**Background**

A builder of converting machines drives each roll through gears and belts. Their play shows up in the web, and a failed drive stops the line for hours. He wants a direct drive rotary servo motor for the end of each roll. The roll's shaft already runs in the machine's own bearings and projects through the machine wall.

**Goals**

- 4.6 N m continuous, 12.3 N m peak and speeds up to 1,750 rpm, from the present 240 V three-phase servo drive.
- No slip on the shaft at twice the peak torque.
- Absolute position within a turn, read by the drive from a 5 V sine encoder, with no torsional resonance in the feedback path below 1,000 Hz.
- A fitter changes the motor with hand tools, without gauges and without setting up the feedback on site.
- A premium product: accuracy and short stops come before price.

**Constraints**

- Mounting pad of the 108 mm frame: 92 mm pilot bore and four M8 threads on a 130 mm circle.
- Shaft: 33 mm h6 up to 45 mm behind the pad, then 32 mm h6 to its end at 65 mm. In service it may lie 0.2 mm off the pilot's centre, runout included, and move 0.5 mm either way along its axis.
- At most 190 mm long behind the pad without plugs, and 105 mm high above the shaft's centre with plugs fitted.
- At most 5 kg, so that one person can lift it into place.
- The machine's cables end in M23 x 1 plugs, 28 mm across: 8 pole for power, 17 pole for signals. They come from the front on some machines and from the rear on others.
- Continuous duty in air up to 40 °C; IP65 once mounted.
- 2,500 a year.

# The design

Distances "behind the face" run rearward from the mounting face.

**1. What the roll asks for**

4.6 N m at 1,750 rpm (183 rad/s) is 840 W. The clamp must hold 2 x 12.3 = 24.6 N m. The hardest demand is geometric: the shaft may sit 0.2 mm off centre and move 0.5 mm axially, yet the motor must bolt rigidly to a pilot.

**2. No bearings of its own**

- *A complete motor behind the shaft's end, with a coupling.* The shaft ends at 65 mm. Core and winding ends take 34 + 2 x 11 = 56 mm, and the encoder end takes 76 mm. That makes 197 mm before any bearing or coupling, against 190 allowed.
- *A hollow shaft in the motor's own bearings.* With the housing fixed to the pilot, a shaft 0.2 mm off centre would load both sets of bearings.
- *Chosen: a hollow rotor clamped on the roll's shaft,* which carries it. The motor is 171 mm long behind the face.

The price is a loose rotor until the motor is mounted. Two plain lands catch it: 60.6 in 61.4 mm at the front and 45.2 in 46 mm at the rear, so 0.4 mm of radial play. The air gap is (66 - 64.6) / 2 = 0.7 mm, so 0.3 mm remains when the rotor touches down. Shoulders limit end float to 1 mm each way.

**3. Fitting it blind**

A screw-in pin locks the rotor to the housing, both in angle and along the axis. The fitter slides the motor on, bolts the flange, and tightens the clamp through a port that the pin has lined up with the bolt. Pin and port cap then change places, and everything is closed again. Both ports are repeated a quarter turn round for machines with poor access.

The housing hangs up to 0.4 mm low on the rotor as it goes on, and the shaft may be 0.2 mm out. The pilot's lead is 2 mm long at 20°, which lifts 2 x tan 20° = 0.73 mm. Four notches in the flange take a pry bar for removal.

**4. Holding the shaft**

The front of the hub is a 22.5 mm long ring with one slit and a relief opposite. A cross cut frees its upper half, which hinges at the relief. One M6 class 12.9 bolt, tightened to about 13 kN, sits 49 mm from the hinge; the shaft's centre is 27 mm from it. The shaft is pressed with 13 x 49 / 27 = 24 kN. At a friction of 0.12 that holds 2 x 0.12 x 24,000 x 0.0165 = 95 N m, less about 8% for the hinge: closing the bore's play of at most 0.057 mm bends its 6.8 mm web with some 50 N m, against the bolt's 13 x 49 = 637 N m. A key would bring back play.

The clamp's cuts unbalance the ring, so three 11 mm holes offset them. The finished rotor is trimmed to G2.5 by spot drilling.

**5. Torque from 34 mm of iron**

- The rotor has fourteen poles and the stator twelve slots, with one coil on each tooth. A distributed winding would need longer end turns in a motor short of length.
- Continuous shear at the rotor's surface is 4.6 / (π/2 x 0.0646² x 0.034) = 21 kPa.
- Each coil has 96 turns of 0.63 mm wire. With four coils a phase and a mean turn of about 114 mm, a phase has 2.4 ohms. At 1.6 N m/A, 4.6 N m takes 2.9 A.
- Back EMF at full speed is 1.6 / √3 x 183 = 169 V, which is 71 V under 240 V. The winding's own drop, whose inductive part adds at right angles, is still to be worked out; if 12.3 N m can't be reached at full speed, the coils need fewer turns.
- The field alternates at 7 x 1,750 / 60 = 204 Hz, so the core is 68 insulated sheets of 0.5 mm M400-50A rather than plain steel.
- N45SH magnets, 4 mm thick, are glued on fourteen flats and banded with glass tape. At peak torque the glue carries 12.3 / 0.028 / 14 = 31 N a magnet, over about 420 mm².

**6. Getting the heat out**

Copper loses 3 x 2.9² x 2.4 = 61 W cold, about 84 W warm; iron adds an estimated 17 W. The core is shrunk into the aluminium housing by 0.1 mm, and filled epoxy ties the end turns to the wall. Warmth loosens the shrink fit, so four ears on the core lie in housing flutes and the resin locks them. The winding should settle near 124 °C in 40 °C air. Insulation is therefore class F: PPSU slot liners and wedges, PPS-GF40 end insulators, class 200 wire. Thermistors trip at 140 °C.

**7. Reading a shaft that wanders**

An encoder without bearings, read at 25 mm radius, would see 0.2 mm of offset as 0.2 / 25 rad, or 0.46°. I take a bought encoder with its own bearings, on a taper stub behind the hub, and hold its body with a flat spring steel flexure 1.2 mm thick. Torque only stretches or compresses the links, while shaft movement bends them. Estimates are 7,200 N m/rad and 1,600 Hz, with 400 MPa in the links at touchdown. The encoder is set to the winding's electrical zero in the factory, so a new motor needs no set-up.

**8. Plugs within 105 mm**

The receptacles' seat is 53 mm above the axis. A straight receptacle would leave 52 mm for itself, its plug and the cable's bend. Angled M23 receptacles top out at 93 mm, or 95 mm with a 28 mm plug. They swivel 180° to face front or rear.

The phase leads run through a gripping grommet, so the swivel doesn't twist their crimps. Service loops lead to keyed plugs on the stator's board, and the earth lead has its own screw. A shielded cable serves the encoder.

**9. Keeping water out**

O-rings seal the pilot face, cover, receptacles and port caps; a bonded washer seals the pin. The housing's rear joint has a 1 mm FKM gasket squeezed to 0.8 mm in a recess. Its screws lie outside the recess and clamp metal on metal, so they stay tight.

**10. Making 2,500 a year**

- *Housing, rear section, cover:* die cast A380, machined at joints and seats, painted. Cut from solid, the housing would start as about 3.1 kg of aluminium.
- *Laminations:* progressive die, phosphated, glued into a stack.
- *Liners, wedges, gasket:* steel-rule die; the liners are then folded hot.
- *End insulators:* injection moulded, one shape for both ends.
- *Rotor hub:* 42CrMo4, turned, with bores and lands ground in one holding, then milled and slit.
- *Stub and pin:* turned C45.
- *Flexure:* laser cut from 301 strip and tumbled.
- *Connection board:* four-layer FR4.
- *Bought:* encoder, receptacles, magnets, wire, thermistors, plugs, seals, screws.

**11. Assembly and service**

1. Glue the stack; fit insulators, liners and terminal pins; wind, wedge, solder on the board and test.
2. Heat the housing, drop in the stator and pot it round a mandrel.
3. Glue and band the magnets; fit clamp bolt and stub; balance.
4. Guide the rotor in from the rear on a mandrel, against the magnets' pull. Fit pin and caps.
5. Fit gasket and rear section over the two headers.
6. Fit the wired receptacles, earth lug and stator plugs.
7. Fit the encoder with its flexure, plug it in and set its zero.
8. Close the cover, fit the pilot seal and test.

Screws other than the pin and caps get thread locker. Encoder and receptacles can be replaced; a failed winding is changed with its housing.

**12. Check against the brief**

| Target | Verdict |
|---|---|
| 4.6 / 12.3 N m, 1,750 rpm, 240 V | to be tested, once the voltage at peak torque is worked out |
| Clamp holds 24.6 N m | met: about 87 N m by the sum above |
| Absolute position, 5 V | met by the bought encoder |
| No resonance below 1,000 Hz | estimated 1,600 Hz, to be tested |
| Change with hand tools, no gauges or set-up | met by the pin, ports and factory zero |
| Pad and shaft | met: 92 mm pilot, four 9 mm holes on 130 mm; bores reach 46 and 66 mm behind the face, the shaft 45 and 65 mm |
| Shaft 0.2 mm off, 0.5 mm axially | clearance met: 0.4 and 1 mm free; the flexure's life is to be tested |
| Length 190, height 105 mm | met: 171 and 95 mm |
| 5 kg | met: 4.1 kg nominal, 4.3 kg as a sum of estimates |
| M23 plugs, front or rear | met for thread and swivel; facing forward, 70 mm is left to the wall for plug and cable bend; whether they fit is open until the builder gives the plug's length and the cable's bend radius |
| Continuous duty at 40 °C | to be tested in a heat run |
| IP65 mounted | to be tested; the front is open until then |
| Cost | not costed |

Weak spots that stay open:

- The thermistors trip only about 16 K above the estimated mean winding temperature. The hot spot must be worked out; if it nears 140 °C, the copper loss must fall or the trip point rise within class F's 155 °C.
- The drill for the clamp port meets the inner tube about 40° off square and may wander. It needs a flat, cast or end-milled first.
- The die shuts off at only 1.5° in the pry notches, so that steel will wear early. It needs more draft, or must be a replaceable insert.
- The flange's machined edges have no chamfer and need deburring by hand, until a chamfer is added to the housing's machining.

design.py (build123d, millimetres) builds the pieces and their assembly, and ends with product, the parts list, where each made piece names the folder of its shop programs. Its other words: bodies: what moves as one, the first standing still; joins: how the copies of a body hold; joints: a tree, each at 0 in the pose drawn; after: joints that move first; holds_by: the pair that keeps a setting, or hand, or load; cables: drawn only; order: each copy with the way it comes from, and how far; show: about six seconds of the product at work; stands: false if it is held, hung or bolted down; mounted: what a wall, door or bench holds; comes_out: pulls right out; hosted: borne by the machine named in part_of; part_of: the larger machine; in_place: wound, tied or threaded where it sits; yearly: how many are made in a year; spec: the ratings, loads, sizes and flows of such a product; drives: what moves each axis; tools: tool points with their payload. Part 1 of 2:

FILE: design.py
"""Bearingless direct drive rotary servo motor, 108 mm frame, one stack: 4.6 N m, 1750 rpm.

The motor's pieces are built about Z, which runs rearward from the mounting face; Y is up.
"""
from functools import cache
from math import cos, radians, sin, tan

from build123d import *


# Outline shared by the castings
FRAME = 108
RAIL_W = 64  # the four flats
WAIST_D = 107.5  # corner reliefs behind the bolt holes
EDGE_R = 1.8
DRAFT = 0.5  # the flats lean in toward the rear
CORE_DRAFT = 1.5
STOCK = 0.6  # left on cast faces that are machined
LEAD, BREAK = 0.5, 0.3  # lead-in chamfers, large and small
SLIP = 0.04  # comes off each spigot's diameter

# Housing; flange, pilot and bolt circle are those of the 108 mm cartridge motor frame
HOUSING_L = 95
FLANGE_T, FLANGE_R, FLANGE_BLEND = 8, 8, 1
BOLT_PCD, BOLT_HOLE_D = 130, 9
PILOT_D, PILOT_H = 92, 3.5
PILOT_LEAD, PILOT_LEAD_ANGLE = 2, 20  # flat enough to lift the housing off its touchdown as it enters
RECESS_D, RECESS_DEPTH = 80, 4
FACE_GROOVE_ID, FACE_GROOVE_OD, FACE_GROOVE_DEPTH, FACE_CORD = 92.4, 99.2, 1.9, 2.5
NOTCH_W, NOTCH_H, NOTCH_DEPTH, NOTCH_PITCH, NOTCH_R = 11, 4, 3.3, 45, 1.6
FRONT_BORE_D = 62
FRONT_WALL_Z, TUBE_D, TUBE_END, LAND_L = 7.5, 69, 32, 5  # touchdown tube and the land at its end
RIB_T, RIB_END, RIB_ANGLES = 3.5, 26, (0, 270)
SEAT_D, SEAT_Z = 98, 41  # stator seat and shoulder
SEAT_RELIEF, SEAT_RELIEF_L = 0.3, 1.5
FLUTE_X, FLUTE_Y, FLUTE_R, FLUTE_FLOOR = 47, 28, 6, 4.5  # flutes core out the corners of the flats
GASKET_T, GASKET_GAP, GASKET_SEAT_D = 1, 0.8, 108  # free, and squeezed in its recess; the screws outside it clamp metal on metal

# Ports: B takes the alignment pin, A leads to the clamp bolt; on top and a quarter turn on
PORT_B_Z, PORT_A_Z, PORT_A_X = 12.5, 19, 22.5
PORT_TURNS = (0, 90)
PORT_SEAT, PORT_SPOT_D = 53.5, 19
PORT_BOSS_W, PORT_CORE_D, PORT_A_THREAD, PORT_A_PAD_Y, PORT_CAP_L = 14, 6, 18, 44.6, 10
PORT_A_CORED, PORT_B_CORED = 11, 19
PORT_SEAL_ID, PORT_GLAND_D = 7.5, 12  # each cap carries its O-ring, stretched on the shank in a groove under the head

# Rear section, from its joint with the housing
REAR_L, LUG_T = 32, 4
SIDE_W = 40
SCALLOP_X, SCALLOP_END, SCALLOP_R = 42, 26.5, 2.5
SPIGOT_L, SPIGOT_ID = 5, 91
REAR_ROOM_D, REAR_ROOM_X, REAR_ROOM_Y, REAR_WALL_T, SCALLOP_WALL = 97, 26.5, 46, 4, 2.5
REAR_BORE_D, REAR_BOSS_D = 46, 54  # touchdown bore
WINDOW_GAP = 2  # round each of the stator's two headers
POST_R, POST_W, POST_TOP, POST_ARC, POST_RIB_T = 38.3, 7.5, 26, 7.5, 3
EARTH_AT, EARTH_BOSS_D, EARTH_TOP = (0, 36), 9, 8
TIE_X, TIE_Y = 49.3, 27.3  # M4 screws into the housing
DOWEL_AT, DOWEL_D, DOWEL_L, DOWEL_HOLE_D = (26.5, -49.5), 3, 10, 3.2
COVER_SCREW_X, COVER_SCREW_Y = 28, 48.5
PAD_Y = 53.1  # milled seat of the receptacles
RECEPTACLE_X, RECEPTACLE_Z, RECEPTACLE_HOLE_D = 15.5, 13.5, 16

# Cover, from its joint with the rear section
COVER_L, RIM_T, COVER_D, COVER_DRAFT = 44, 2.5, 97, 2
DOME_R, LOBE_R, LOBE_GAP, LOBE_FLARE = 16, 12, 36, 12
COVER_WALL, COVER_SEAT_D, COVER_SEAT_L, COVER_SPIGOT_L = 3, 99, 3.5, 3
COVER_SEAL_ID, COVER_GLAND_D = 100, 103  # an O-ring round the spigot; outside it the rim lies metal on metal

# Rotor hub, from its front face; the bores take the frame's 33/32 stepped shaft
RING_D, SHAFT_D, SLIT_W = 60.6, 33, 2
RELIEF_W, RELIEF_END = 6, 23.5
RING_L, CROSS_CUT_W = 22.5, 2
SHAFT_L, STEP_D, STEP_L, HUB_BORE_D = 42, 32, 62, 28
BORE_PLAY = 0.03  # both bores are F6, since the machine's h6 shaft gives no clearance
TOUCHDOWN, END_FLOAT = 0.4, 1  # radial and axial play of the loose rotor
COLLAR_D, COLLAR_T, SHOULDER_D, TAIL_D, HUB_L = 64.6, 2.5, 59, 50, 94
BOLT_SEAT_Y, BOLT_CBORE_D = 6.5, 11
DOG_D, DOG_HOLE_DEPTH, DOG_LEAD = 6, 7, 0.8
BALANCE_D, BALANCE_Z, BALANCE_HOLES = 11, 19, [(-22, -11), (-9, -19.5), (6, -24.5)]  # x and y of each floor
POLES, MAGNET_SEAT_AF, MAGNET_SEAT_D = 14, 56, 57.6  # a flat for each magnet, and the diameter that they are milled from
MAGNET_T, MAGNET_W, MAGNET_EDGE_T = 4, 12.6, 3.2
GLUE, BAND_T = 0.05, 0.3

# Encoder stub, from the hub's rear face; 9.25 x 1:10 is the standard encoder taper
STUB_FLANGE_D, STUB_FLANGE_T, STUB_SPIGOT_L, STUB_PCD = 43, 4, 3, 36
STUB_D, STUB_L, TAPER_D, TAPER, TAPER_L = 16, 23, 9.25, 0.1, 12

# Alignment pin
PIN_HEAD_D, PIN_HEAD_H, PIN_SOCKET, PIN_SOCKET_DEPTH, PIN_WASHER_T = 13, 8, 6, 4.5, 1
PIN_L, DOG_L, PIN_NECK_D, PIN_NECK_L = 30, 9, 6.4, 2
PIN_COLLAR_D, PIN_COLLAR_L = 8.5, 0.8  # centres the sealing washer
PIN_CLEAR, PIN_OUT = 6, 16  # turns until it is clear of the rotor, and off its thread

# Stator; "in" and "out" run along a tooth's centre line
SLOTS, SHEETS, SHEET_T = 12, 68, 0.5
SHRINK, STATOR_BORE_D = 0.1, 66  # heat takes back 0.06 of the shrink fit; the potting keys the core as well
EAR_INSET = 0.75  # of the ears from the flutes' mouths
TOOTH_W, TOOTH_IN, SLOT_BACK, SLOT_MOUTH, SLOT_R = 7, 34.4, 44.2, 3, 0.6
KEY_NOTCH_D = 2
WEDGE_W, WEDGE_T = 9.8, 0.35  # it laps each lip of the liner by 3.4
LINER_T, LINER_PAST, LINER_R = 0.25, 2.5, 0.5  # liner and wedge stand that far past the core, for creepage
CAP_T, CAP_R, CAP_D, CAP_H, CAP_PLAY = 3.5, 1, 94.4, 11, 0.1  # end insulators
CAP_LIP_IN, CAP_LIP_H, CAP_LIP_W = 33.4, 8.5, 6.4
BLOCK_W, BLOCK_H, REST_W = 10, 7, 2.4  # a block behind each tooth carries two terminal pins and a rest for the board
TERMINAL_R, TERMINAL_PITCH, TERMINAL_D, TERMINAL_L, TERMINAL_GRIP, TERMINAL_HOLE_D = 45.7, 5.6, 1, 10, 3.5, 1.05  # the pins stand out of the board for soldering
PEG_ANGLES, PEG_D, PEG_H, PEG_HOLE_D = (0, 150, 210), 1.8, 2.8, 2  # uneven, so that each piece fits one way
COIL_IN, COIL_GAP, WIRE_D, WRAP_L = 35, 2, 0.63, 2
BOARD_OD, BOARD_ID, BOARD_T, PAD_HOLE_D, FINE_HOLE_D = 96, 67, 1.6, 1.4, 1
PTC_ANGLES, PTC_R, PTC_D, PTC_L = (-45, 15, 75), 36.5, 1.9, 9  # one bead between two coils of each phase
PTC_LEAD_W, PTC_LEAD_T, PTC_LEAD_GAP = 1.8, 0.8, 0.6  # their twin lead, and how far it lies under the board
POTTING_PAST, POTTING_GAP = 1.5, 0.3  # over the front insulator, and short of the rear section's spigot

# The stator's headers as radius, angle, poles, pitch, pin diameter and the plug's thickness
POWER_HEADER, SENSOR_HEADER = (38.3, 135, 3, 4.2, 1.2, 5), (40.5, 45, 2, 2.5, 0.8, 3)
HEADER_H, HEADER_WALL, HEADER_PIN_H, PLUG_IN, PLUG_OUT, CRIMP_WALL = 10, 1, 8, 7, 6, 0.35

# Encoder and its coupling
ENCODER_D, ENCODER_L, ENCODER_SHAFT_D, SCREW_SEAT = 58, 28, 14, 24
ARM_PCD, ARM_ANGLE, ARM_THREAD, ARM_PAD_H = 48, 17, 7, 1.5  # threads in two pads, which leave the coupling free to float
PLUG_ANGLE, PLUG_R, PLUG_Z = -40, 32.5, 17
LEAF_T, LEAF_R, LEAF_BORE, LEAF_PAD_W, LEAF_HORN_W = 1.2, 1, 17, 8, 7
LINK_W, NODE_Y, ARM_LINK_L, FOOT_LINK_L = 1.8, 44, 44, 52  # the links leave both ends of the spine at 45 degrees
SPINE_W, SPINE_END_W = 32, 6
FOOT_HOLE_X, FOOT_HOLE_PITCH = 38, 10

# M23 x 1 angled receptacles, from the middle of their seat, mouth toward -X
BASE_W, BASE_T, BASE_PITCH, SWIVEL_D, SWIVEL_Z = 26, 3.2, 19.8, 24.4, 12
BARREL_D, BARREL_Z, MOUTH_X, ELBOW_X, ELBOW_R = 23, 28, -38.5, -20.5, 13.7
INSERT_D, INSERT_X, INSERT_L, CONTACT_X, CONTACT_L = 21, -26, 11, -35.5, 24
LID_RIB_AT, LID_RIB_R, LID_RIB_TOP, LID_EDGE_R = (-6.5, 8.2), 4.5, 38, 1.2
SEAM_W, SEAM_Z, VENT_D, NECK_BLEND = 0.35, 27, 1, 0.7
CORD, GLAND_DEPTH, GLAND_W = 1.5, 1.15, 2  # O-rings of receptacles, caps and cover, and their grooves
SWIVEL_BORE_D, SWIVEL_L, SWIVEL_ARC = 19, 6, 180

# Wiring and label
BUSH_ID, BUSH_L, CABLE_HOLE_Y = 14, 8, 45  # the leads leave the rear section through a grommet and a bush
POWER_LEAD_D, SENSOR_LEAD_D = 1.8, 0.9  # 0.75 and 0.14 mm2
POWER_LOOP_R, SENSOR_LOOP_R = 6.5, 4  # service loops
EARTH_BOW_R = 12.5  # the earth lead's bow in the receptacle's neck
BUSH_SEAT_D, BUSH_SEAT_H = 17.5, 1  # the receptacles' flanges trap both by their collars
LUG_SHEET, LUG_REACH, LUG_ANGLE, LOCK_WASHER_T = 0.8, 12, 235, 0.5  # earth lug
LABEL_L, LABEL_W, LABEL_Z = 50, 30, 60  # on the far side

# ISO metric coarse threads, and heads as diameter, height, key
PITCH = {2.5: 0.45, 3: 0.5, 4: 0.7, 5: 0.8, 6: 1, 8: 1.25}
TAP_DRILL = {2.5: 2.05, 3: 2.5, 4: 3.3, 5: 4.2, 6: 5, 8: 6.8}
CLEARANCE = {2.5: 2.9, 3: 3.4, 4: 4.5, 5: 5.5, 6: 6.6}
CAP_HEADS = {2.5: (4.5, 2.5, 2), 3: (5.5, 3, 2.5), 5: (8.5, 5, 4), 6: (10, 6, 5)}
BUTTON_HEADS = {3: (5.7, 1.65, 2), 4: (7.6, 2.2, 2.5)}
DRILL_POINT = 140

# Blind threads as size and depth
TIE_TAP, COVER_TAP, BASE_TAP, FOOT_TAP, HUB_TAP, STUB_TAP = (4, 9.5), (3, 6.3), (2.5, 5.5), (3, 7), (3, 7), (5, 10)

# Places that follow from the sizes above
AXIS_H = FRAME / 2
CORE_L = SHEETS * SHEET_T
CORE_END = SEAT_Z + CORE_L
BOARD_Z = CORE_END + CAP_H
REAR_Z = HOUSING_L
COVER_Z = REAR_Z + REAR_L
HUB_Z = RECESS_DEPTH
STUB_Z = HUB_Z + HUB_L
COLLAR_Z = TUBE_END + END_FLOAT - HUB_Z
MAGNET_Z = SEAT_Z - HUB_Z
TAIL_Z = REAR_Z - SPIGOT_L - END_FLOAT - HUB_Z
LAND_BORE_D, REAR_LAND_D = RING_D + 2 * TOUCHDOWN, REAR_BORE_D - 2 * TOUCHDOWN
WIDE_BORE_D, STEP_BORE_D = SHAFT_D + BORE_PLAY, STEP_D + BORE_PLAY
BAND_ID = MAGNET_SEAT_AF + 2 * MAGNET_T
COIL_OUT = SLOT_BACK - LINER_T
HEADER_Z = BOARD_Z + BOARD_T
EARTH_Z, COUPLING_Z = REAR_Z + EARTH_TOP, REAR_Z + POST_TOP
ENCODER_Z = COUPLING_Z + LEAF_T + ARM_PAD_H
HALF_SLOT = 180 / SLOTS
UP = (Align.CENTER, Align.CENTER, Align.MIN)
DOWN = (Align.CENTER, Align.CENTER, Align.MAX)


def polar(r, angle):
    return (r * cos(radians(angle)), r * sin(radians(angle)))


def lean(length, angle=DRAFT):
    return length * tan(radians(angle))


def four(x, y):
    return [(x, y), (-x, y), (-x, -y), (x, -y)]


def drill_depth(size, depth):
    """Full-diameter depth of the hole under a blind thread."""
    return round(depth + 1.6 * PITCH[size], 1)


BOLT_HOLES = four(*polar(BOLT_PCD / 2, 45))
NOTCHES = four(NOTCH_PITCH / 2, FRAME / 2)
TIES = four(TIE_X, TIE_Y)
COVER_SCREWS = four(COVER_SCREW_X, COVER_SCREW_Y)
FEET = four(FOOT_HOLE_X, FOOT_HOLE_PITCH / 2)
ARM_SCREWS = four(*polar(ARM_PCD / 2, ARM_ANGLE))
POSTS = [(turn - POST_ARC, turn + POST_ARC) for turn in (0, 180)]
STUB_SCREWS = four(*polar(STUB_PCD / 2, 45))
BASE_SCREWS = [(side * RECEPTACLE_X + x, RECEPTACLE_Z + z) for side in (-1, 1) for x, z in four(BASE_PITCH / 2, BASE_PITCH / 2)]
PEGS = [polar(TERMINAL_R, angle) for angle in PEG_ANGLES]
PORTS_B = [Rot(0, 0, turn) * Pos(0, PORT_SEAT, PORT_B_Z) * Rot(-90, 0, 0) for turn in PORT_TURNS]
PORTS_A = [Rot(0, 0, turn) * Pos(PORT_A_X, PORT_SEAT, PORT_A_Z) * Rot(-90, 0, 0) for turn in PORT_TURNS]
TEETH = [Rot(0, 0, 2 * HALF_SLOT * k) for k in range(SLOTS)]
TERMINALS = [tooth * Pos(TERMINAL_R, side * TERMINAL_PITCH / 2) for tooth in TEETH for side in (-1, 1)]
HEADERS = (POWER_HEADER, SENSOR_HEADER)
PTC_TAILS = (PTC_R, *SENSOR_HEADER[1:])
POWER_CONTACTS = [polar(5, angle) for angle in (90, 190, 270, 350)]
GRIP_R, NECK_BEND = POWER_CONTACTS[3][0], -CONTACT_X - CONTACT_L
AUX_CONTACTS = [polar(6.3, angle) for angle in (25, 55, 125, 155)]
SIGNAL_CONTACTS = [polar(6.4, 90 + 360 / 11 * k) for k in range(11)] + [polar(3.2, 90 + 72 * k) for k in range(5)] + [(0, 0)]


def header_place(header):
    """On the board; X points outward."""
    return Rot(0, 0, header[1]) * Pos(header[0], 0)


def header_pins(header):
    """Counter-clockwise, in the header's frame."""
    poles, pitch = header[2:4]
    return [Pos(0, (k - (poles - 1) / 2) * pitch) for k in range(poles)]


def plug_size(header, more=0.0):
    """Thickness and width of a header's plug, with that much all round."""
    poles, pitch, _, thickness = header[2:]
    return (thickness + 2 * more, poles * pitch + 2 * more)


# Turned contours as (radius, z), each from the side that the tool comes from
HOUSING_PILOT = [(PILOT_D / 2 - lean(PILOT_LEAD, PILOT_LEAD_ANGLE), -PILOT_H), (PILOT_D / 2, PILOT_LEAD - PILOT_H), (PILOT_D / 2, 0)]
HOUSING_RECESS = [(RECESS_D / 2 + LEAD, -PILOT_H), (RECESS_D / 2, LEAD - PILOT_H), (RECESS_D / 2, RECESS_DEPTH),
                  (FRONT_BORE_D / 2 + BREAK, RECESS_DEPTH), (FRONT_BORE_D / 2, RECESS_DEPTH + BREAK),
                  (FRONT_BORE_D / 2, TUBE_END - LAND_L - 1), (LAND_BORE_D / 2, TUBE_END - LAND_L)]
HOUSING_SEAT = [(GASKET_SEAT_D / 2, HOUSING_L), (GASKET_SEAT_D / 2, HOUSING_L - GASKET_GAP), (SEAT_D / 2 + LEAD, HOUSING_L - GASKET_GAP),
                (SEAT_D / 2, HOUSING_L - GASKET_GAP - 2 * LEAD), (SEAT_D / 2, SEAT_Z + SEAT_RELIEF_L),
                (SEAT_D / 2 + SEAT_RELIEF, SEAT_Z + SEAT_RELIEF_L / 2), (SEAT_D / 2 + SEAT_RELIEF, SEAT_Z)]
HOUSING_LAND = [(TUBE_D / 2, TUBE_END + 1), (TUBE_D / 2, TUBE_END), (LAND_BORE_D / 2 + BREAK, TUBE_END), (LAND_BORE_D / 2, TUBE_END - BREAK)]
FRONT_SPIGOT_R, COVER_SPIGOT_R = (SEAT_D - SLIP) / 2, (COVER_SEAT_D - 2 * SLIP) / 2
FRONT_SPIGOT = [(FRONT_SPIGOT_R - LEAD, -SPIGOT_L), (FRONT_SPIGOT_R, LEAD - SPIGOT_L), (FRONT_SPIGOT_R, 0)]
COVER_SEAT = [(COVER_GLAND_D / 2, REAR_L), (COVER_GLAND_D / 2, REAR_L - GLAND_DEPTH), (COVER_SEAT_D / 2 + BREAK, REAR_L - GLAND_DEPTH),
              (COVER_SEAT_D / 2, REAR_L - GLAND_DEPTH - BREAK), (COVER_SEAT_D / 2, REAR_L - COVER_SEAT_L)]
REAR_LAND = [(REAR_BORE_D / 2 + LEAD, -SPIGOT_L), (REAR_BORE_D / 2, LEAD - SPIGOT_L), (REAR_BORE_D / 2, REAR_WALL_T)]
COVER_SPIGOT = [(COVER_SPIGOT_R - LEAD, -COVER_SPIGOT_L), (COVER_SPIGOT_R, LEAD - COVER_SPIGOT_L), (COVER_SPIGOT_R, 0)]
HUB_FRONT = [(RING_D / 2 - BREAK, 0), (RING_D / 2, BREAK), (RING_D / 2, COLLAR_Z), (COLLAR_D / 2 - BREAK, COLLAR_Z), (COLLAR_D / 2, COLLAR_Z + BREAK)]
HUB_REAR = [(REAR_LAND_D / 2 - LEAD, HUB_L), (REAR_LAND_D / 2, HUB_L - LEAD), (REAR_LAND_D / 2, TAIL_Z), (TAIL_D / 2, TAIL_Z),
            (TAIL_D / 2, MAGNET_Z + CORE_L + 1), (MAGNET_SEAT_D / 2 - LEAD, MAGNET_Z + CORE_L + 1), (MAGNET_SEAT_D / 2, MAGNET_Z + CORE_L + 1 - LEAD),
            (MAGNET_SEAT_D / 2, MAGNET_Z), (SHOULDER_D / 2, MAGNET_Z), (SHOULDER_D / 2, COLLAR_Z + COLLAR_T), (COLLAR_D / 2, COLLAR_Z + COLLAR_T)]
HUB_BORE = [(WIDE_BORE_D / 2 + LEAD, 0), (WIDE_BORE_D / 2, LEAD), (WIDE_BORE_D / 2, SHAFT_L), (STEP_BORE_D / 2, SHAFT_L + 1), (STEP_BORE_D / 2, STEP_L),
            (HUB_BORE_D / 2, STEP_L + 2)]
HUB_REAR_BORE = [(HUB_BORE_D / 2 + LEAD, HUB_L), (HUB_BORE_D / 2, HUB_L - LEAD), (HUB_BORE_D / 2, STEP_L + 2)]
STUB_SPIGOT_R = (HUB_BORE_D - SLIP) / 2
STUB_FRONT = [(STUB_SPIGOT_R - LEAD, -STUB_SPIGOT_L), (STUB_SPIGOT_R, LEAD - STUB_SPIGOT_L), (STUB_SPIGOT_R, 0),
              (STUB_FLANGE_D / 2 - 0.3, 0), (STUB_FLANGE_D / 2, 0.3)]
STUB_REAR = [(STUB_D / 2 - LEAD, STUB_L), (STUB_D / 2, STUB_L - LEAD), (STUB_D / 2, STUB_FLANGE_T + 2), (STUB_D / 2 + 2, STUB_FLANGE_T),
             (STUB_FLANGE_D / 2 - 0.3, STUB_FLANGE_T), (STUB_FLANGE_D / 2, STUB_FLANGE_T - 0.3)]
STUB_TAPER = [(TAPER_D / 2 + 0.3, STUB_L), ((TAPER_D - 0.3 * TAPER) / 2, STUB_L - 0.3), ((TAPER_D - TAPER_L * TAPER) / 2, STUB_L - TAPER_L)]
DOG_R = (DOG_D - 0.06) / 2
PIN_SHANK = [(DOG_R - LEAD, -PIN_L), (DOG_R, LEAD - PIN_L), (DOG_R, DOG_L - PIN_L - 1), (4, DOG_L - PIN_L), (4, -PIN_COLLAR_L - 1),
             (PIN_COLLAR_D / 2, 0.2 - PIN_COLLAR_L), (PIN_COLLAR_D / 2, 0), (PIN_HEAD_D / 2, 0)]
PIN_HEAD = [(PIN_HEAD_D / 2 - LEAD, PIN_HEAD_H), (PIN_HEAD_D / 2, PIN_HEAD_H - LEAD)]


def section(*corners):
    """A half section to revolve about Z; a third number rounds that corner."""
    with BuildSketch(Plane.XZ) as half:
        Polygon(*[corner[:2] for corner in corners], align=None)
        for corner in corners:
            if len(corner) > 2:
                fillet(half.vertices().sort_by_distance(corner[:2])[0], corner[2])
    return half.sketch


def outline(station, at, side=RAIL_W):
    """The body's outline at a distance behind the mounting face, drawn at height at."""
    less = 2 * lean(station + STOCK)
    with BuildSketch(Plane.XY.offset(at)) as cross:
        Rectangle(RAIL_W - less, FRAME - less)
        Rectangle(FRAME - less, RAIL_W - less if side == RAIL_W else side)
        Circle((WAIST_D - less) / 2)
        fillet(cross.vertices().filter_by(lambda v: abs(v.X) > SIDE_W / 4 and abs(v.Y) > SIDE_W / 4), EDGE_R)
    return cross.sketch


def drilled(d, depth):
    """A blind hole below z = 0, with the drill's point."""
    with BuildPart() as hole:
        revolve(section((0, 0), (d / 2, 0), (d / 2, -depth), (0, -depth - lean(d / 2, 90 - DRILL_POINT / 2))), Axis.Z)
    return hole.part


def tapped(size, depth):
    """A blind thread below z = 0, over its drilled hole."""
    with BuildPart() as hole:
        Cylinder(size / 2, depth, align=DOWN)
        add(drilled(TAP_DRILL[size], drill_depth(size, depth)))
    return hole.part


# Castings

def port_core(depth):
    """The tapered pin that cores a port, from above its seat."""
    with BuildPart() as pin:
        revolve(section((0, 2), (PORT_CORE_D / 2, 2), (PORT_CORE_D / 2 - lean(depth + 2, 2), -depth), (0, -depth)), Axis.Z)
    return pin.part


def notch_core():
    """The steel that cores a pry notch, from the parting."""
    with BuildPart() as steel:
        with BuildSketch(Plane.XY.offset(-STOCK)):
            RectangleRounded(NOTCH_W - STOCK, 2 * NOTCH_H - STOCK, NOTCH_R)
        extrude(amount=NOTCH_DEPTH + STOCK / 2, taper=CORE_DRAFT)
    return steel.part


def housing_casting():
    length = HOUSING_L + 2 * STOCK
    mouth_r = SEAT_D / 2 - LEAD
    core_r, tube_end = FRONT_BORE_D / 2 - STOCK, TUBE_END + STOCK
    with BuildPart() as room:
        revolve(section((TUBE_D / 2, FRONT_WALL_Z, 1.5), (mouth_r - lean(HOUSING_L - FRONT_WALL_Z, 1), FRONT_WALL_Z, 1.5), (mouth_r, HOUSING_L + STOCK),
                        (0, HOUSING_L + STOCK), (0, tube_end), (TUBE_D / 2 - lean(tube_end - FRONT_WALL_Z, CORE_DRAFT), tube_end)), Axis.Z)
        with BuildSketch(Plane.XY.offset(HOUSING_L + STOCK)):
            with PolarLocations(0, 2, 0, 180):
                RectangleRounded(2 * FLUTE_X, 2 * FLUTE_Y, FLUTE_R)
            Circle(mouth_r - 2)
        flutes = extrude(amount=FLUTE_FLOOR - HOUSING_L - STOCK, taper=DRAFT, mode=Mode.PRIVATE)
        add(flutes - Cylinder(mouth_r - 2.5, HOUSING_L + 1, align=UP, mode=Mode.PRIVATE))
        # The bosses of ports B, and ribs, tie the touchdown tube to the wall
        for turn in PORT_TURNS:
            with BuildSketch(Plane.XZ.rotated((0, 0, turn)).offset(-RING_D / 2)) as boss:
                with Locations((0, RECESS_DEPTH)):
                    Trapezoid(PORT_BOSS_W + 0.6, PORT_B_Z + PORT_BOSS_W / 2 - RECESS_DEPTH, 88, align=(Align.CENTER, Align.MIN))
                fillet(boss.vertices().group_by(Axis.Y)[-1], PORT_BOSS_W / 2 - 0.5)
            extrude(amount=-FRAME / 4, mode=Mode.SUBTRACT)
        with BuildSketch(Plane.XY.offset(RECESS_DEPTH)):
            with Locations(*[Rot(0, 0, angle) * Pos(RECESS_D / 2, 0) for angle in RIB_ANGLES]):
                Rectangle(20, RIB_T + 1)
        extrude(amount=RIB_END - RECESS_DEPTH, taper=CORE_DRAFT, mode=Mode.SUBTRACT)
        # Pads give ports A a full diameter of thread
        with BuildSketch(Plane.XY.offset(RECESS_DEPTH)):
            with Locations(*[Rot(0, 0, turn) * Pos(PORT_A_X, PORT_A_PAD_Y) for turn in PORT_TURNS]):
                Rectangle(PORT_BOSS_W, PORT_BOSS_W / 2, align=(Align.CENTER, Align.MIN))
        extrude(amount=RIB_END - RECESS_DEPTH, taper=DRAFT, mode=Mode.SUBTRACT)
    with BuildPart() as casting:
        with BuildSketch(Plane.XY.offset(-STOCK)):
            RectangleRounded(FRAME, FRAME, FLANGE_R)
        extrude(amount=FLANGE_T + STOCK, taper=DRAFT)
        fillet(casting.edges().group_by(Axis.Z)[-1], FLANGE_BLEND)
        extrude(outline(-STOCK, -STOCK), amount=length, taper=DRAFT)
        revolve(section((0, 0), (PILOT_D / 2 + STOCK + 0.2, 0), (PILOT_D / 2 + STOCK - 0.1, -PILOT_H - STOCK), (0, -PILOT_H - STOCK)), Axis.Z)
        add(room.part, mode=Mode.SUBTRACT)
        revolve(section((0, -PILOT_H - STOCK), (RECESS_D / 2 - LEAD + 0.1, -PILOT_H - STOCK), (RECESS_D / 2 - STOCK - 0.3, RECESS_DEPTH - STOCK, 1),
                        (core_r + 0.2, RECESS_DEPTH - STOCK), (core_r - 0.6, tube_end), (0, tube_end)), Axis.Z, mode=Mode.SUBTRACT)
        # Cored leads of the pry notches, the face groove and the ports
        with Locations(*NOTCHES):
            add(notch_core(), mode=Mode.SUBTRACT)
        inner, outer, floor = FACE_GROOVE_ID / 2 + STOCK, (FACE_GROOVE_OD - STOCK) / 2, FACE_GROOVE_DEPTH - STOCK / 2
        revolve(section((inner, -STOCK), (outer, -STOCK), (outer - 0.2, floor, STOCK), (inner + 0.1, floor, STOCK)), Axis.Z, mode=Mode.SUBTRACT)
        for ports, depth in ((PORTS_A, PORT_A_CORED), (PORTS_B, PORT_B_CORED)):
            with Locations(*ports):
                add(port_core(depth), mode=Mode.SUBTRACT)
    return casting.part


def scallop(end):
    """What one slide clears behind a screw lug, up to z = end."""
    reach = FRAME / 2 + 2 - SCALLOP_X
    with BuildPart() as clear:
        for x, low, front in ((SCALLOP_X, SIDE_W / 2, LUG_T + lean(TIE_X - SCALLOP_X)),
                              (SCALLOP_X + reach, SIDE_W / 2 - lean(reach, 1), LUG_T + lean(TIE_X - SCALLOP_X - reach))):
            with BuildSketch(Plane.YZ.offset(x)):
                back = end + lean(x - SCALLOP_X, 5)
                Polygon((low, front), (RAIL_W / 2 + 4, front), (RAIL_W / 2 + 4, back), (low, back), align=None)
        loft(ruled=True)
        fillet(clear.edges().filter_by(lambda e: e.center().X < TIE_X + 1 and e.center().Y < RAIL_W / 2 and e.center().Z > LUG_T + 1), SCALLOP_R)
    return clear.part


def rear_casting():
    tip, end = -SPIGOT_L - STOCK, REAR_L + STOCK
    wall_z, bore_r = REAR_WALL_T - STOCK, REAR_BORE_D / 2 - STOCK
    with BuildPart() as ledges:
        add(scallop(end + 2 * SCALLOP_R))
        with BuildSketch(Plane.XY.offset(-STOCK)):
            Circle(WAIST_D / 2 - lean(REAR_Z))
        extrude(amount=2 * REAR_L, taper=DRAFT, mode=Mode.SUBTRACT)
        add(scallop(SCALLOP_END))
        mirror(about=Plane.XZ)
        mirror(about=Plane.YZ)
    with BuildPart() as room:
        # The room follows the outline; its wall is thinnest at the scallops and thickest at top and bottom
        with BuildSketch(Plane.XY.offset(end)):
            Circle(REAR_ROOM_D / 2)
            Rectangle(FRAME, 2 * REAR_ROOM_Y, mode=Mode.INTERSECT)
            RectangleRounded(2 * REAR_ROOM_X, 2 * REAR_ROOM_Y, 5)
            with Locations(*four(SCALLOP_X - SCALLOP_WALL + SIDE_W / 2, SIDE_W - SCALLOP_WALL)):
                RectangleRounded(SIDE_W, SIDE_W, SCALLOP_R + SCALLOP_WALL, mode=Mode.SUBTRACT)
        extrude(amount=wall_z - end, taper=1)
        # Cored bore, and a window for each header
        revolve(section((0, wall_z + 1), (bore_r + 0.1, wall_z + 1), (bore_r - 0.3, -STOCK), (bore_r + 0.1, tip), (0, tip)), Axis.Z)
        with BuildSketch(Plane.XY.offset(wall_z + 1)):
            for header in HEADERS:
                with Locations(header_place(header)):
                    RectangleRounded(*plug_size(header, HEADER_WALL + WINDOW_GAP), WINDOW_GAP + 1)
        extrude(amount=-REAR_WALL_T - 1, taper=3)
        # Posts for the coupling's feet, ribs that tie them to the wall, and the earth boss
        with BuildSketch(Plane.XY.offset(wall_z)):
            for start, stop in POSTS:
                SlotArc(Edge.make_circle(POST_R, start_angle=start, end_angle=stop), POST_W + 2 * lean(POST_TOP - wall_z, CORE_DRAFT))
        extrude(amount=POST_TOP + STOCK - wall_z, taper=CORE_DRAFT, mode=Mode.SUBTRACT)
        with BuildSketch(Plane.XY.offset(wall_z)):
            with PolarLocations(POST_R + POST_W, 2):
                Rectangle(2 * POST_W, POST_RIB_T + 2 * lean(POST_TOP - wall_z, CORE_DRAFT))
        extrude(amount=POST_TOP - 1 - wall_z, taper=CORE_DRAFT, mode=Mode.SUBTRACT)
        with Locations((*EARTH_AT, wall_z)):
            Cone(EARTH_BOSS_D / 2 + BREAK, EARTH_BOSS_D / 2, EARTH_TOP + STOCK - wall_z, align=UP, mode=Mode.SUBTRACT)
    with BuildPart() as casting:
        extrude(outline(REAR_Z - STOCK, -STOCK), amount=end + STOCK, taper=DRAFT)
        # Stock on the receptacles' seat
        with BuildSketch(Plane.XY.offset(-STOCK)):
            with Locations((0, PAD_Y + STOCK)):
                RectangleRounded(RAIL_W - 2 * lean(REAR_Z), 8, EDGE_R, align=(Align.CENTER, Align.MAX))
        extrude(amount=end + STOCK, taper=DRAFT)
        add(ledges.part, mode=Mode.SUBTRACT)
        fillet(casting.edges().filter_by(lambda e: e.length > REAR_L / 2 and abs(e.center().X) > WAIST_D / 2 - 2 and abs(abs(e.center().Y) - SIDE_W / 2) < 1), EDGE_R)
        # Spigot and touchdown boss
        revolve(section((SPIGOT_ID / 2, 0), (FRONT_SPIGOT_R + STOCK + 0.2, 0), (FRONT_SPIGOT_R + LEAD, tip), (SPIGOT_ID / 2 + LEAD, tip)), Axis.Z)
        revolve(section((0, 0), (REAR_BOSS_D / 2, 0), (REAR_BOSS_D / 2 - LEAD, tip), (0, tip)), Axis.Z)
        add(room.part, mode=Mode.SUBTRACT)
    return casting.part


def dome(edge_r, less=0.0):
    """Half section of the cover's cup with that edge radius, less a wall."""
    r = COVER_D / 2 - less
    return section((0, -STOCK), (r, -STOCK), (r - lean(COVER_L, COVER_DRAFT), COVER_L - less, edge_r - less), (0, COVER_L - less))


def cover_casting():
    with BuildPart() as lobes:
        revolve(dome(LOBE_R), Axis.Z)
        for plane in (Plane.XZ, Plane.YZ):
            with BuildSketch(plane):
                foot = LOBE_GAP / 2 - lean(COVER_L - DOME_R, LOBE_FLARE)
                top = foot + lean(COVER_L + 2, LOBE_FLARE)
                Polygon((-foot, -1), (foot, -1), (top, COVER_L + 1), (-top, COVER_L + 1), align=None)
            extrude(amount=FRAME, both=True, mode=Mode.SUBTRACT)
    with BuildPart() as casting:
        revolve(dome(DOME_R), Axis.Z)
        add(lobes.part)
        extrude(outline(COVER_Z, -STOCK, SIDE_W), amount=RIM_T + STOCK, taper=CORE_DRAFT)
        fillet(casting.edges().filter_by(GeomType.CIRCLE).filter_by(lambda e: abs(e.radius - COVER_D / 2) < 0.2 and abs(e.center().Z - RIM_T) < 0.01), 0.8)
        revolve(dome(DOME_R, COVER_WALL), Axis.Z, mode=Mode.SUBTRACT)
        # Spigot
        inner, tip = COVER_D / 2 - COVER_WALL, -COVER_SPIGOT_L - STOCK
        revolve(section((inner, -STOCK), (COVER_SPIGOT_R + STOCK, -STOCK), (COVER_SPIGOT_R + STOCK - 0.2, tip), (inner + 0.2, tip)), Axis.Z)
    return casting.part


@cache
def make_housing():
    with BuildPart() as housing:
        add(housing_casting())
        # Mounting face, pilot, recess, touchdown bore, stator seat and joint face
        revolve(section((0, -10), (FRAME, -10), (FRAME, 0), *HOUSING_PILOT[::-1], *HOUSING_RECESS, *HOUSING_LAND[:0:-1],
                        (TUBE_D / 2, SEAT_Z), *HOUSING_SEAT[::-1], (FRAME, HOUSING_L), (FRAME, HOUSING_L + 10), (0, HOUSING_L + 10)), Axis.Z, mode=Mode.SUBTRACT)
        with BuildSketch():
            Circle(FACE_GROOVE_OD / 2)
            Circle(FACE_GROOVE_ID / 2, mode=Mode.SUBTRACT)
        extrude(amount=FACE_GROOVE_DEPTH, mode=Mode.SUBTRACT)
        # Pry notches and mounting holes
        with BuildSketch():
            with Locations(*NOTCHES):
                RectangleRounded(NOTCH_W, 2 * NOTCH_H, NOTCH_R)
        extrude(amount=NOTCH_DEPTH, mode=Mode.SUBTRACT)
        with Locations(*BOLT_HOLES):
            Cylinder(BOLT_HOLE_D / 2, FLANGE_T, align=UP, mode=Mode.SUBTRACT)
            Cone(BOLT_HOLE_D / 2 + BREAK, BOLT_HOLE_D / 2 - BREAK, 2 * BREAK, align=UP, mode=Mode.SUBTRACT)
        # Ports: a spot face to seal on, and an M8 thread; A runs on as a way for the key
        with Locations(*PORTS_A, *PORTS_B):
            Cylinder(PORT_SPOT_D / 2, 2, align=UP, mode=Mode.SUBTRACT)
        with Locations(*PORTS_B):
            Cylinder(4, PORT_SEAT - RING_D / 2 + 2, align=DOWN, mode=Mode.SUBTRACT)
        with Locations(*PORTS_A):
            Cylinder(4, PORT_A_THREAD, align=DOWN, mode=Mode.SUBTRACT)
            Cylinder(TAP_DRILL[8] / 2, PORT_SEAT - SHAFT_D / 2, align=DOWN, mode=Mode.SUBTRACT)
        # Threads and dowel hole for the rear section
        with Locations(*[(x, y, HOUSING_L) for x, y in TIES]):
            add(tapped(*TIE_TAP), mode=Mode.SUBTRACT)
        with Locations((*DOWEL_AT, HOUSING_L)):
            Cylinder(DOWEL_D / 2, DOWEL_L / 2 + 1, align=DOWN, mode=Mode.SUBTRACT)
            add(drilled(DOWEL_D - 0.2, DOWEL_L / 2 + 2), mode=Mode.SUBTRACT)
    return housing.part


def make_rear_section():
    with BuildPart() as rear:
        add(rear_casting())
        # Joint faces, spigot, touchdown bore and the cover's seat
        revolve(section((0, -10), (FRAME, -10), (FRAME, 0), *FRONT_SPIGOT[::-1], *REAR_LAND, (0, REAR_WALL_T)), Axis.Z, mode=Mode.SUBTRACT)
        revolve(section((0, REAR_L + 10), (FRAME, REAR_L + 10), (FRAME, REAR_L), *COVER_SEAT, (0, COVER_SEAT[-1][1])), Axis.Z, mode=Mode.SUBTRACT)
        # Receptacle seat, lead holes and threads
        with Locations((0, PAD_Y, 0)):
            Box(FRAME, 5, 3 * REAR_L, align=(Align.CENTER, Align.MIN, Align.CENTER), mode=Mode.SUBTRACT)
        with Locations(*[Pos(side * RECEPTACLE_X, PAD_Y, RECEPTACLE_Z) * Rot(-90, 0, 0) for side in (-1, 1)]):
            Cylinder(RECEPTACLE_HOLE_D / 2, RECEPTACLE_HOLE_D + 1, align=DOWN, mode=Mode.SUBTRACT)
            Cylinder(BUSH_SEAT_D / 2, BUSH_SEAT_H, align=DOWN, mode=Mode.SUBTRACT)
        with Locations(*[Pos(x, PAD_Y, z) * Rot(-90, 0, 0) for x, z in BASE_SCREWS]):
            add(tapped(*BASE_TAP), mode=Mode.SUBTRACT)
        # Screw holes in the lugs, and the dowel's hole
        with Locations(*TIES):
            Cylinder(CLEARANCE[4] / 2, LUG_T + 1, align=UP, mode=Mode.SUBTRACT)
        with Locations(Pos(*DOWEL_AT) * Rot(180, 0, 0)):
            add(drilled(DOWEL_HOLE_D, DOWEL_L / 2 + 1), mode=Mode.SUBTRACT)
        # Threads for cover, coupling and earth
        with Locations(*[(x, y, REAR_L) for x, y in COVER_SCREWS]):
            add(tapped(*COVER_TAP), mode=Mode.SUBTRACT)
        with Locations((0, 0, POST_TOP)):
            Cylinder(POST_R + POST_W / 2 + 1, 2, align=UP, mode=Mode.SUBTRACT)
        with Locations(*[(x, y, POST_TOP) for x, y in FEET]):
            add(tapped(*FOOT_TAP), mode=Mode.SUBTRACT)
        with Locations((*EARTH_AT, EARTH_TOP)):
            Cylinder(EARTH_BOSS_D / 2 + 1, 2, align=UP, mode=Mode.SUBTRACT)
            Cylinder(2, EARTH_TOP + 1, align=DOWN, mode=Mode.SUBTRACT)
    return rear.part


def make_cover():
    with BuildPart() as cover:
        add(cover_casting())
        revolve(section((0, -5), (FRAME, -5), (FRAME, 0), *COVER_SPIGOT[::-1], (0, -COVER_SPIGOT_L)), Axis.Z, mode=Mode.SUBTRACT)
        with Locations(*COVER_SCREWS):
            Cylinder(CLEARANCE[3] / 2, RIM_T, align=UP, mode=Mode.SUBTRACT)
    return cover.part


def make_housing_gasket():
    with BuildPart() as sheet:
        with BuildSketch():
            add(outline(REAR_Z, 0))
            Circle(GASKET_SEAT_D / 2 - 0.2, mode=Mode.INTERSECT)
            Circle(SEAT_D / 2 + 0.1, mode=Mode.SUBTRACT)
        extrude(amount=GASKET_T)
    return sheet.part


# Rotor

def make_rotor_hub():
    with BuildPart() as hub:
        revolve(section(*HUB_FRONT, *HUB_REAR[::-1], *HUB_REAR_BORE[:-1], *HUB_BORE[::-1]), Axis.Z)
        # Slit and relief; the cross cut frees the ring's upper half, which hinges at the relief
        Box(RING_D, SLIT_W, RING_L + 1, align=(Align.MIN, Align.CENTER, Align.MIN), mode=Mode.SUBTRACT)
        with BuildSketch():
            SlotCenterPoint((-SHAFT_D / 2, 0), (RELIEF_W / 2 - RELIEF_END, 0), RELIEF_W)
        extrude(amount=RING_L + CROSS_CUT_W, mode=Mode.SUBTRACT)
        with Locations((0, -SLIT_W / 2, RING_L)):
            Box(2 * RING_D, RING_D, CROSS_CUT_W, align=(Align.CENTER, Align.MIN, Align.MIN), mode=Mode.SUBTRACT)
        # Clamp bolt in line with port A, pin hole in line with port B
        with Locations(Pos(PORT_A_X, BOLT_SEAT_Y, PORT_A_Z - HUB_Z) * Rot(-90, 0, 0)):
            Cylinder(BOLT_CBORE_D / 2, RING_D, align=UP, mode=Mode.SUBTRACT)
            Box(RING_D, BOLT_CBORE_D, RING_D, align=(Align.MIN, Align.CENTER, Align.MIN), mode=Mode.SUBTRACT)
            Cylinder(CLEARANCE[6] / 2, BOLT_SEAT_Y, align=DOWN, mode=Mode.SUBTRACT)
            Cylinder(3, RING_D, align=DOWN, mode=Mode.SUBTRACT)
        with Locations(Pos(0, RING_D / 2, PORT_B_Z - HUB_Z) * Rot(-90, 0, 0)):
            Cylinder(DOG_D / 2, DOG_HOLE_DEPTH, align=DOWN, mode=Mode.SUBTRACT)
            add(drilled(DOG_D - 0.2, DOG_HOLE_DEPTH + 1), mode=Mode.SUBTRACT)
            with Locations((0, 0, -DOG_LEAD)):
                Cone(DOG_D / 2, DOG_D / 2 + 2 * DOG_LEAD, 2 * DOG_LEAD, align=UP, mode=Mode.SUBTRACT)
        # Holes in the ring's fixed half offset the clamp's cuts to 4 g mm, where G2.5 allows 20
        with Locations(*[Pos(x, y, BALANCE_Z) * Rot(90, 0, 0) for x, y in BALANCE_HOLES]):
            Cylinder(BALANCE_D / 2, RING_D, align=UP, mode=Mode.SUBTRACT)
        # Flats for the magnets
        with BuildSketch(Plane.XY.offset(MAGNET_Z)):
            Circle(SHOULDER_D / 2)
            RegularPolygon(MAGNET_SEAT_AF / 2, POLES, major_radius=False, rotation=180 / POLES, mode=Mode.SUBTRACT)
        extrude(amount=CORE_L + 2, mode=Mode.SUBTRACT)
        # Threads for the encoder stub
        with Locations(*[(x, y, HUB_L) for x, y in STUB_SCREWS]):
            add(tapped(*HUB_TAP), mode=Mode.SUBTRACT)
    return hub.part


def make_magnet():
    """Flat below and arched above, it fills its flat from edge to edge; north and south alternate round the hub."""
    foot, half = MAGNET_SEAT_AF / 2 + GLUE, MAGNET_W / 2
    with BuildPart() as magnet:
        with BuildSketch():
            with BuildLine():
                Polyline((foot + MAGNET_EDGE_T, -half), (foot, -half), (foot, half), (foot + MAGNET_EDGE_T, half))
                ThreePointArc((foot + MAGNET_EDGE_T, half), (BAND_ID / 2, 0), (foot + MAGNET_EDGE_T, -half))
            make_face()
        extrude(amount=CORE_L)
        chamfer(magnet.edges().filter_by(Axis.Y), BREAK)
    return magnet.part


def make_tube(outer, inner, length):
    with BuildPart() as tube:
        Cylinder(outer / 2, length, align=UP)
        Hole(inner / 2)
    return tube.part


def make_encoder_stub():
    with BuildPart() as stub:
        floor = STUB_TAPER[-1][1]
        revolve(section((0, -STUB_SPIGOT_L), *STUB_FRONT, *STUB_REAR[::-1], *STUB_TAPER, (0, floor)), Axis.Z)
        with Locations((0, 0, floor)):
            add(tapped(*STUB_TAP), mode=Mode.SUBTRACT)
        with Locations(*STUB_SCREWS):
            Cylinder(CLEARANCE[3] / 2, STUB_FLANGE_T, align=UP, mode=Mode.SUBTRACT)
    return stub.part


def make_alignment_pin():
    with BuildPart() as pin:
        revolve(section((0, -PIN_L), *PIN_SHANK, *PIN_HEAD[::-1], (0, PIN_HEAD_H)), Axis.Z)
        # Thread relief under the collar
        with BuildSketch(Plane.XY.offset(-PIN_COLLAR_L)):
            Circle(PIN_COLLAR_D / 2)
            Circle(PIN_NECK_D / 2, mode=Mode.SUBTRACT)
        extrude(amount=-PIN_NECK_L, mode=Mode.SUBTRACT)
        with Locations((0, 0, PIN_HEAD_H)):
            add(drilled(PIN_SOCKET, PIN_SOCKET_DEPTH + 0.5), mode=Mode.SUBTRACT)
        with BuildSketch(Plane.XY.offset(PIN_HEAD_H)):
            RegularPolygon(PIN_SOCKET / 2 + 0.03, 6, major_radius=False)
        extrude(amount=-PIN_SOCKET_DEPTH, mode=Mode.SUBTRACT)
    return pin.part


# Stator

def beside_tooth(out, across):
    """A point given along and across the tooth below a slot, in that slot's frame."""
    c, s = polar(1, HALF_SLOT)
    return (out * c + across * s, across * c - out * s)

def slot_line(inset=0.0):
    """Round one slot about +X, that far off the steel: from the mouth along a tooth's tip and flank to the back, and out again."""
    tip = beside_tooth(TOOTH_IN, TOOTH_W / 2)[0] + inset
    x, y = beside_tooth(SLOT_BACK - inset, TOOTH_W / 2 + inset)
    side = [(tip, -SLOT_MOUTH / 2), (tip, y + lean(x - tip, HALF_SLOT)), (x, y)]
    return [*side, ((SLOT_BACK - inset) / cos(radians(HALF_SLOT)), 0), *[(x, -y) for x, y in side[::-1]]]


def slot_corners():
    """One slot as (x, y, corner radius), run on into the bore."""
    lip, *rounded, other_lip = slot_line()
    bore = STATOR_BORE_D / 2 - 2
    return [(bore, lip[1], 0), (*lip, 0), *[(*corner, SLOT_R) for corner in rounded], (*other_lip, 0), (bore, other_lip[1], 0)]


def slots():
    with BuildSketch() as one:
        Polygon(*[corner[:2] for corner in slot_corners()], align=None)
        for x, y, r in slot_corners():
            if r:
                fillet(one.vertices().sort_by_distance((x, y))[0], r)
    with BuildSketch() as ring:
        with PolarLocations(0, SLOTS, HALF_SLOT):
            add(one.sketch)
    return ring.sketch


def core_outline():
    """Four ears lie in the housing's side flutes: they clock the stator and back up its shrink fit."""
    with BuildSketch() as blank:
        Circle((SEAT_D + SHRINK) / 2)
        RectangleRounded(2 * (FLUTE_X - EAR_INSET), 2 * (FLUTE_Y - EAR_INSET), FLUTE_R - EAR_INSET)
    return blank.sketch


def make_lamination():
    # Non-oriented electrical steel M400-50A to EN 10106
    with BuildPart() as lamination:
        with BuildSketch():
            add(core_outline())
            Circle(STATOR_BORE_D / 2, mode=Mode.SUBTRACT)
            add(slots(), mode=Mode.SUBTRACT)
            # The notch keeps the sheets in line on the stacking jig
            with Locations((0, -SEAT_D / 2)):
                Circle(KEY_NOTCH_D / 2, mode=Mode.SUBTRACT)
            # Holes for the end insulators' pegs
            with Locations(*PEGS):
                Circle(PEG_HOLE_D / 2, mode=Mode.SUBTRACT)
        extrude(amount=SHEET_T)
    return lamination.part


def make_slot_liner():
    """It lines the whole slot; its two lips run under the tooth tips to the mouth."""
    with BuildPart() as liner:
        with BuildSketch():
            with BuildLine():
                FilletPolyline(*slot_line(), radius=LINER_R + LINER_T)
                FilletPolyline(*slot_line(LINER_T), radius=LINER_R)
                for k in (0, -1):
                    Line(slot_line()[k], slot_line(LINER_T)[k])
            make_face()
        extrude(amount=CORE_L + 2 * LINER_PAST)
    return liner.part


def make_slot_wedge():
    """It lies on both lips of the liner and closes the slot's mouth."""
    with BuildPart() as wedge:
        with BuildSketch():
            RectangleRounded(CORE_L + 2 * LINER_PAST, WEDGE_W, LEAD)
        extrude(amount=WEDGE_T)
    return wedge.part


def make_end_insulator():
    back = SLOT_BACK + CAP_PLAY
    with BuildPart() as tooth:
        # Rounded pad over the tooth, which also leads the liners in, and the lip that keeps the coil out of the bore
        with BuildSketch(Plane.YZ.offset(TOOTH_IN)) as pad:
            Rectangle(TOOTH_W - 2 * CAP_PLAY, CAP_T, align=(Align.CENTER, Align.MIN))
            fillet(pad.vertices().group_by(Axis.Y)[-1], CAP_R)
        extrude(amount=TERMINAL_R - TOOTH_IN)
        with BuildSketch():
            with Locations((CAP_LIP_IN, 0)):
                RectangleRounded(COIL_IN - CAP_PLAY - CAP_LIP_IN, CAP_LIP_W, 0.5, align=(Align.MIN, Align.CENTER))
        extrude(amount=CAP_LIP_H, taper=1)
    with BuildPart() as insulator:
        # Ring, terminal blocks and board rests; between the blocks the potting reaches the coils
        Cylinder(CAP_D / 2, CAP_T, align=UP)
        for width, height in ((BLOCK_W, BLOCK_H), (REST_W, CAP_H)):
            with BuildSketch():
                with PolarLocations(TERMINAL_R, SLOTS):
                    Rectangle(BLOCK_W, width + 2 * lean(height, 1))
            extrude(amount=height, taper=1)
        Cone(CAP_D / 2, CAP_D / 2 - lean(CAP_H), CAP_H, align=UP, mode=Mode.INTERSECT)
        with BuildSketch(Plane.XY.offset(CAP_H)) as room:
            RegularPolygon(back + lean(CAP_H), SLOTS, major_radius=False, rotation=HALF_SLOT)
            fillet(room.vertices(), CAP_R)
        extrude(amount=-CAP_H, taper=DRAFT, mode=Mode.SUBTRACT)
        with PolarLocations(0, SLOTS):
            add(tooth.part)
        with Locations(*[place * Pos(0, 0, BLOCK_H) for place in TERMINALS]):
            Cylinder(TERMINAL_HOLE_D / 2, TERMINAL_GRIP, align=DOWN, mode=Mode.SUBTRACT)
        # Three pegs locate it in the core, three locate the connection board
        with Locations(*PEGS):
            Cylinder(PEG_D / 2, PEG_H, align=DOWN)
        with Locations(*[(x, y, CAP_H) for x, y in PEGS]):
            Cylinder(PEG_D / 2, PEG_H, align=UP)
        ends = insulator.edges().group_by(Axis.Z)
        chamfer(ends[0] + ends[-1], BREAK)
    return insulator.part


def make_terminal_pin():
    with BuildPart() as pin:
        Cylinder(TERMINAL_D / 2, TERMINAL_L, align=UP)
        chamfer(pin.edges().filter_by(GeomType.CIRCLE), BREAK)
    return pin.part


@cache
def make_coil():
    """The envelope of 96 turns on the tooth along +X, from the core's front face; both ends are wrapped on their terminal pins."""
    window_w, window_l = TOOTH_W + 2 * LINER_T, CORE_L + 2 * CAP_T
    with BuildPart() as coil:
        for out in (COIL_IN, COIL_OUT):
            build = lean(out, HALF_SLOT) - COIL_GAP / 2 / cos(radians(HALF_SLOT)) - window_w / 2
            with BuildSketch(Plane.YZ.offset(out)):
                with Locations((0, CORE_L / 2)):
                    RectangleRounded(window_w + 2 * build, window_l + 2 * build, build + CAP_R)
        loft(ruled=True)
        with BuildSketch(Plane.YZ.offset(COIL_IN)):
            with Locations((0, CORE_L / 2)):
                RectangleRounded(window_w, window_l, CAP_R)
        extrude(amount=COIL_OUT - COIL_IN, mode=Mode.SUBTRACT)
        chamfer(coil.faces().sort_by(Axis.X)[-1].inner_wires()[0].edges(), LINER_R)
        with Locations(*[place * Pos(0, 0, CORE_L + BLOCK_H) for place in TERMINALS[:2]]):
            Cylinder(TERMINAL_D / 2 + WIRE_D, WRAP_L, align=UP)
            with Locations(Pos(0, 0, WRAP_L / 2) * Rot(0, -90, 0)):
                Cylinder(WIRE_D / 2, TERMINAL_R - COIL_OUT + 1, align=UP)
            Cylinder(TERMINAL_D / 2 + 0.02, WRAP_L, align=UP, mode=Mode.SUBTRACT)
    return coil.part


def board_holes(header):
    return [header_place(header) * pin for pin in header_pins(header)]


def make_connection_board():
    with BuildPart() as board:
        with BuildSketch():
            Circle(BOARD_OD / 2)
            Circle(BOARD_ID / 2, mode=Mode.SUBTRACT)
            with Locations(*TERMINALS, *board_holes(POWER_HEADER)):
                Circle(PAD_HOLE_D / 2, mode=Mode.SUBTRACT)
            with Locations(*board_holes(SENSOR_HEADER), *board_holes(PTC_TAILS)):
                Circle(FINE_HOLE_D / 2, mode=Mode.SUBTRACT)
            with Locations(*PEGS):
                Circle(PEG_HOLE_D / 2, mode=Mode.SUBTRACT)
        extrude(amount=BOARD_T)
    return board.part


@cache
def make_thermistor():
    """Three beads in series on one lead, from the board's front face; both ends of the lead are soldered into the board."""
    under, first, last = -PTC_LEAD_GAP - PTC_LEAD_T, PTC_ANGLES[0] - 2, PTC_ANGLES[-1] + 2
    with BuildPart() as bead:
        revolve(section((0, -PTC_L), (PTC_D / 2, -PTC_L, 0.8), (PTC_D / 2, 0), (0, 0)), Axis.Z)
        Cylinder(PTC_LEAD_T / 2, CAP_H - CAP_T + under + PTC_LEAD_T / 2, align=UP)
    with BuildPart() as chain:
        with BuildSketch(Plane.XY.offset(under)):
            SlotArc(Edge.make_circle(PTC_R, start_angle=first, end_angle=last), PTC_LEAD_W)
        extrude(amount=PTC_LEAD_T)
        with Locations(*[(*polar(PTC_R, angle), CAP_T - CAP_H) for angle in PTC_ANGLES]):
            add(bead.part)
        with Locations(*[place * Pos(0, 0, -PTC_LEAD_GAP) for place in board_holes(PTC_TAILS)]):
            Cylinder(PTC_LEAD_T / 2, PTC_LEAD_GAP + BOARD_T, align=UP)
    return chain.part


def plug_outline(header):
    """One bevelled corner keys it."""
    with BuildSketch() as keyed:
        Rectangle(*plug_size(header))
        chamfer(keyed.vertices().group_by(Axis.X)[0].sort_by(Axis.Y)[-1], HEADER_WALL)
    return keyed.sketch


def make_header(header):
    """From the board's rear face."""
    with BuildPart() as shroud:
        Box(*plug_size(header, HEADER_WALL), HEADER_H, align=UP)
        with BuildSketch(Plane.XY.offset(HEADER_H)):
            add(plug_outline(header))
        extrude(amount=-PLUG_IN, mode=Mode.SUBTRACT)
        chamfer(shroud.faces().sort_by(Axis.Z)[-1].inner_wires()[0].edges(), BREAK)
        with Locations(*header_pins(header)):
            Cylinder(header[4] / 2, HEADER_H, align=UP, mode=Mode.SUBTRACT)
    return shroud.part


def make_header_pin(header):
    """From the board's front face."""
    with BuildPart() as pin:
        Cylinder(header[4] / 2, BOARD_T + HEADER_PIN_H, align=UP)
        chamfer(pin.edges().group_by(Axis.Z)[-1], BREAK / 2)
    return pin.part


def make_plug(header):
    """From the header's mouth; the ridges are for finger and thumb."""
    with BuildPart() as plug:
        extrude(plug_outline(header), amount=-PLUG_IN)
        chamfer(plug.edges().group_by(Axis.Z)[0], BREAK / 2)
        Box(*plug_size(header), PLUG_OUT, align=UP)
        with Locations((0, 0, PLUG_OUT)):
            Box(plug_size(header, LEAD)[0], plug_size(header)[1], 1.5, align=DOWN)
        with Locations(*header_pins(header)):
            Hole(header[4] / 2 + CRIMP_WALL)
    return plug.part


def make_crimp_contact(header):
    """From the header's mouth; it grips the header's pin, and its lead leaves at the plug's tail."""
    r, nose = header[4] / 2, LEAD - PLUG_IN
    with BuildPart() as contact:
        revolve(section((0, 0), (r, 0), (r, nose), (r + CRIMP_WALL, nose), (r + CRIMP_WALL, PLUG_OUT), (0, PLUG_OUT)), Axis.Z)
    return contact.part


# The stator's pieces in the motor's frame
SLOT_PLACES = [tooth * Rot(0, 0, HALF_SLOT) for tooth in TEETH]
LINER_PLACES = [slot * Pos(0, 0, SEAT_Z - LINER_PAST) for slot in SLOT_PLACES]
WEDGE_PLACES = [slot * Pos(slot_line(LINER_T)[0][0], 0, SEAT_Z + CORE_L / 2) * Rot(0, 90, 0) for slot in SLOT_PLACES]
INSULATOR_PLACES = [Pos(0, 0, SEAT_Z) * Rot(180, 0, 0), Pos(0, 0, CORE_END)]
COIL_PLACES = [tooth * Pos(0, 0, SEAT_Z) for tooth in TEETH]
PIN_PLACES = [place * Pos(0, 0, CORE_END + BLOCK_H - TERMINAL_GRIP) for place in TERMINALS]
HEADER_PLACES = [Pos(0, 0, HEADER_Z) * header_place(header) for header in HEADERS]
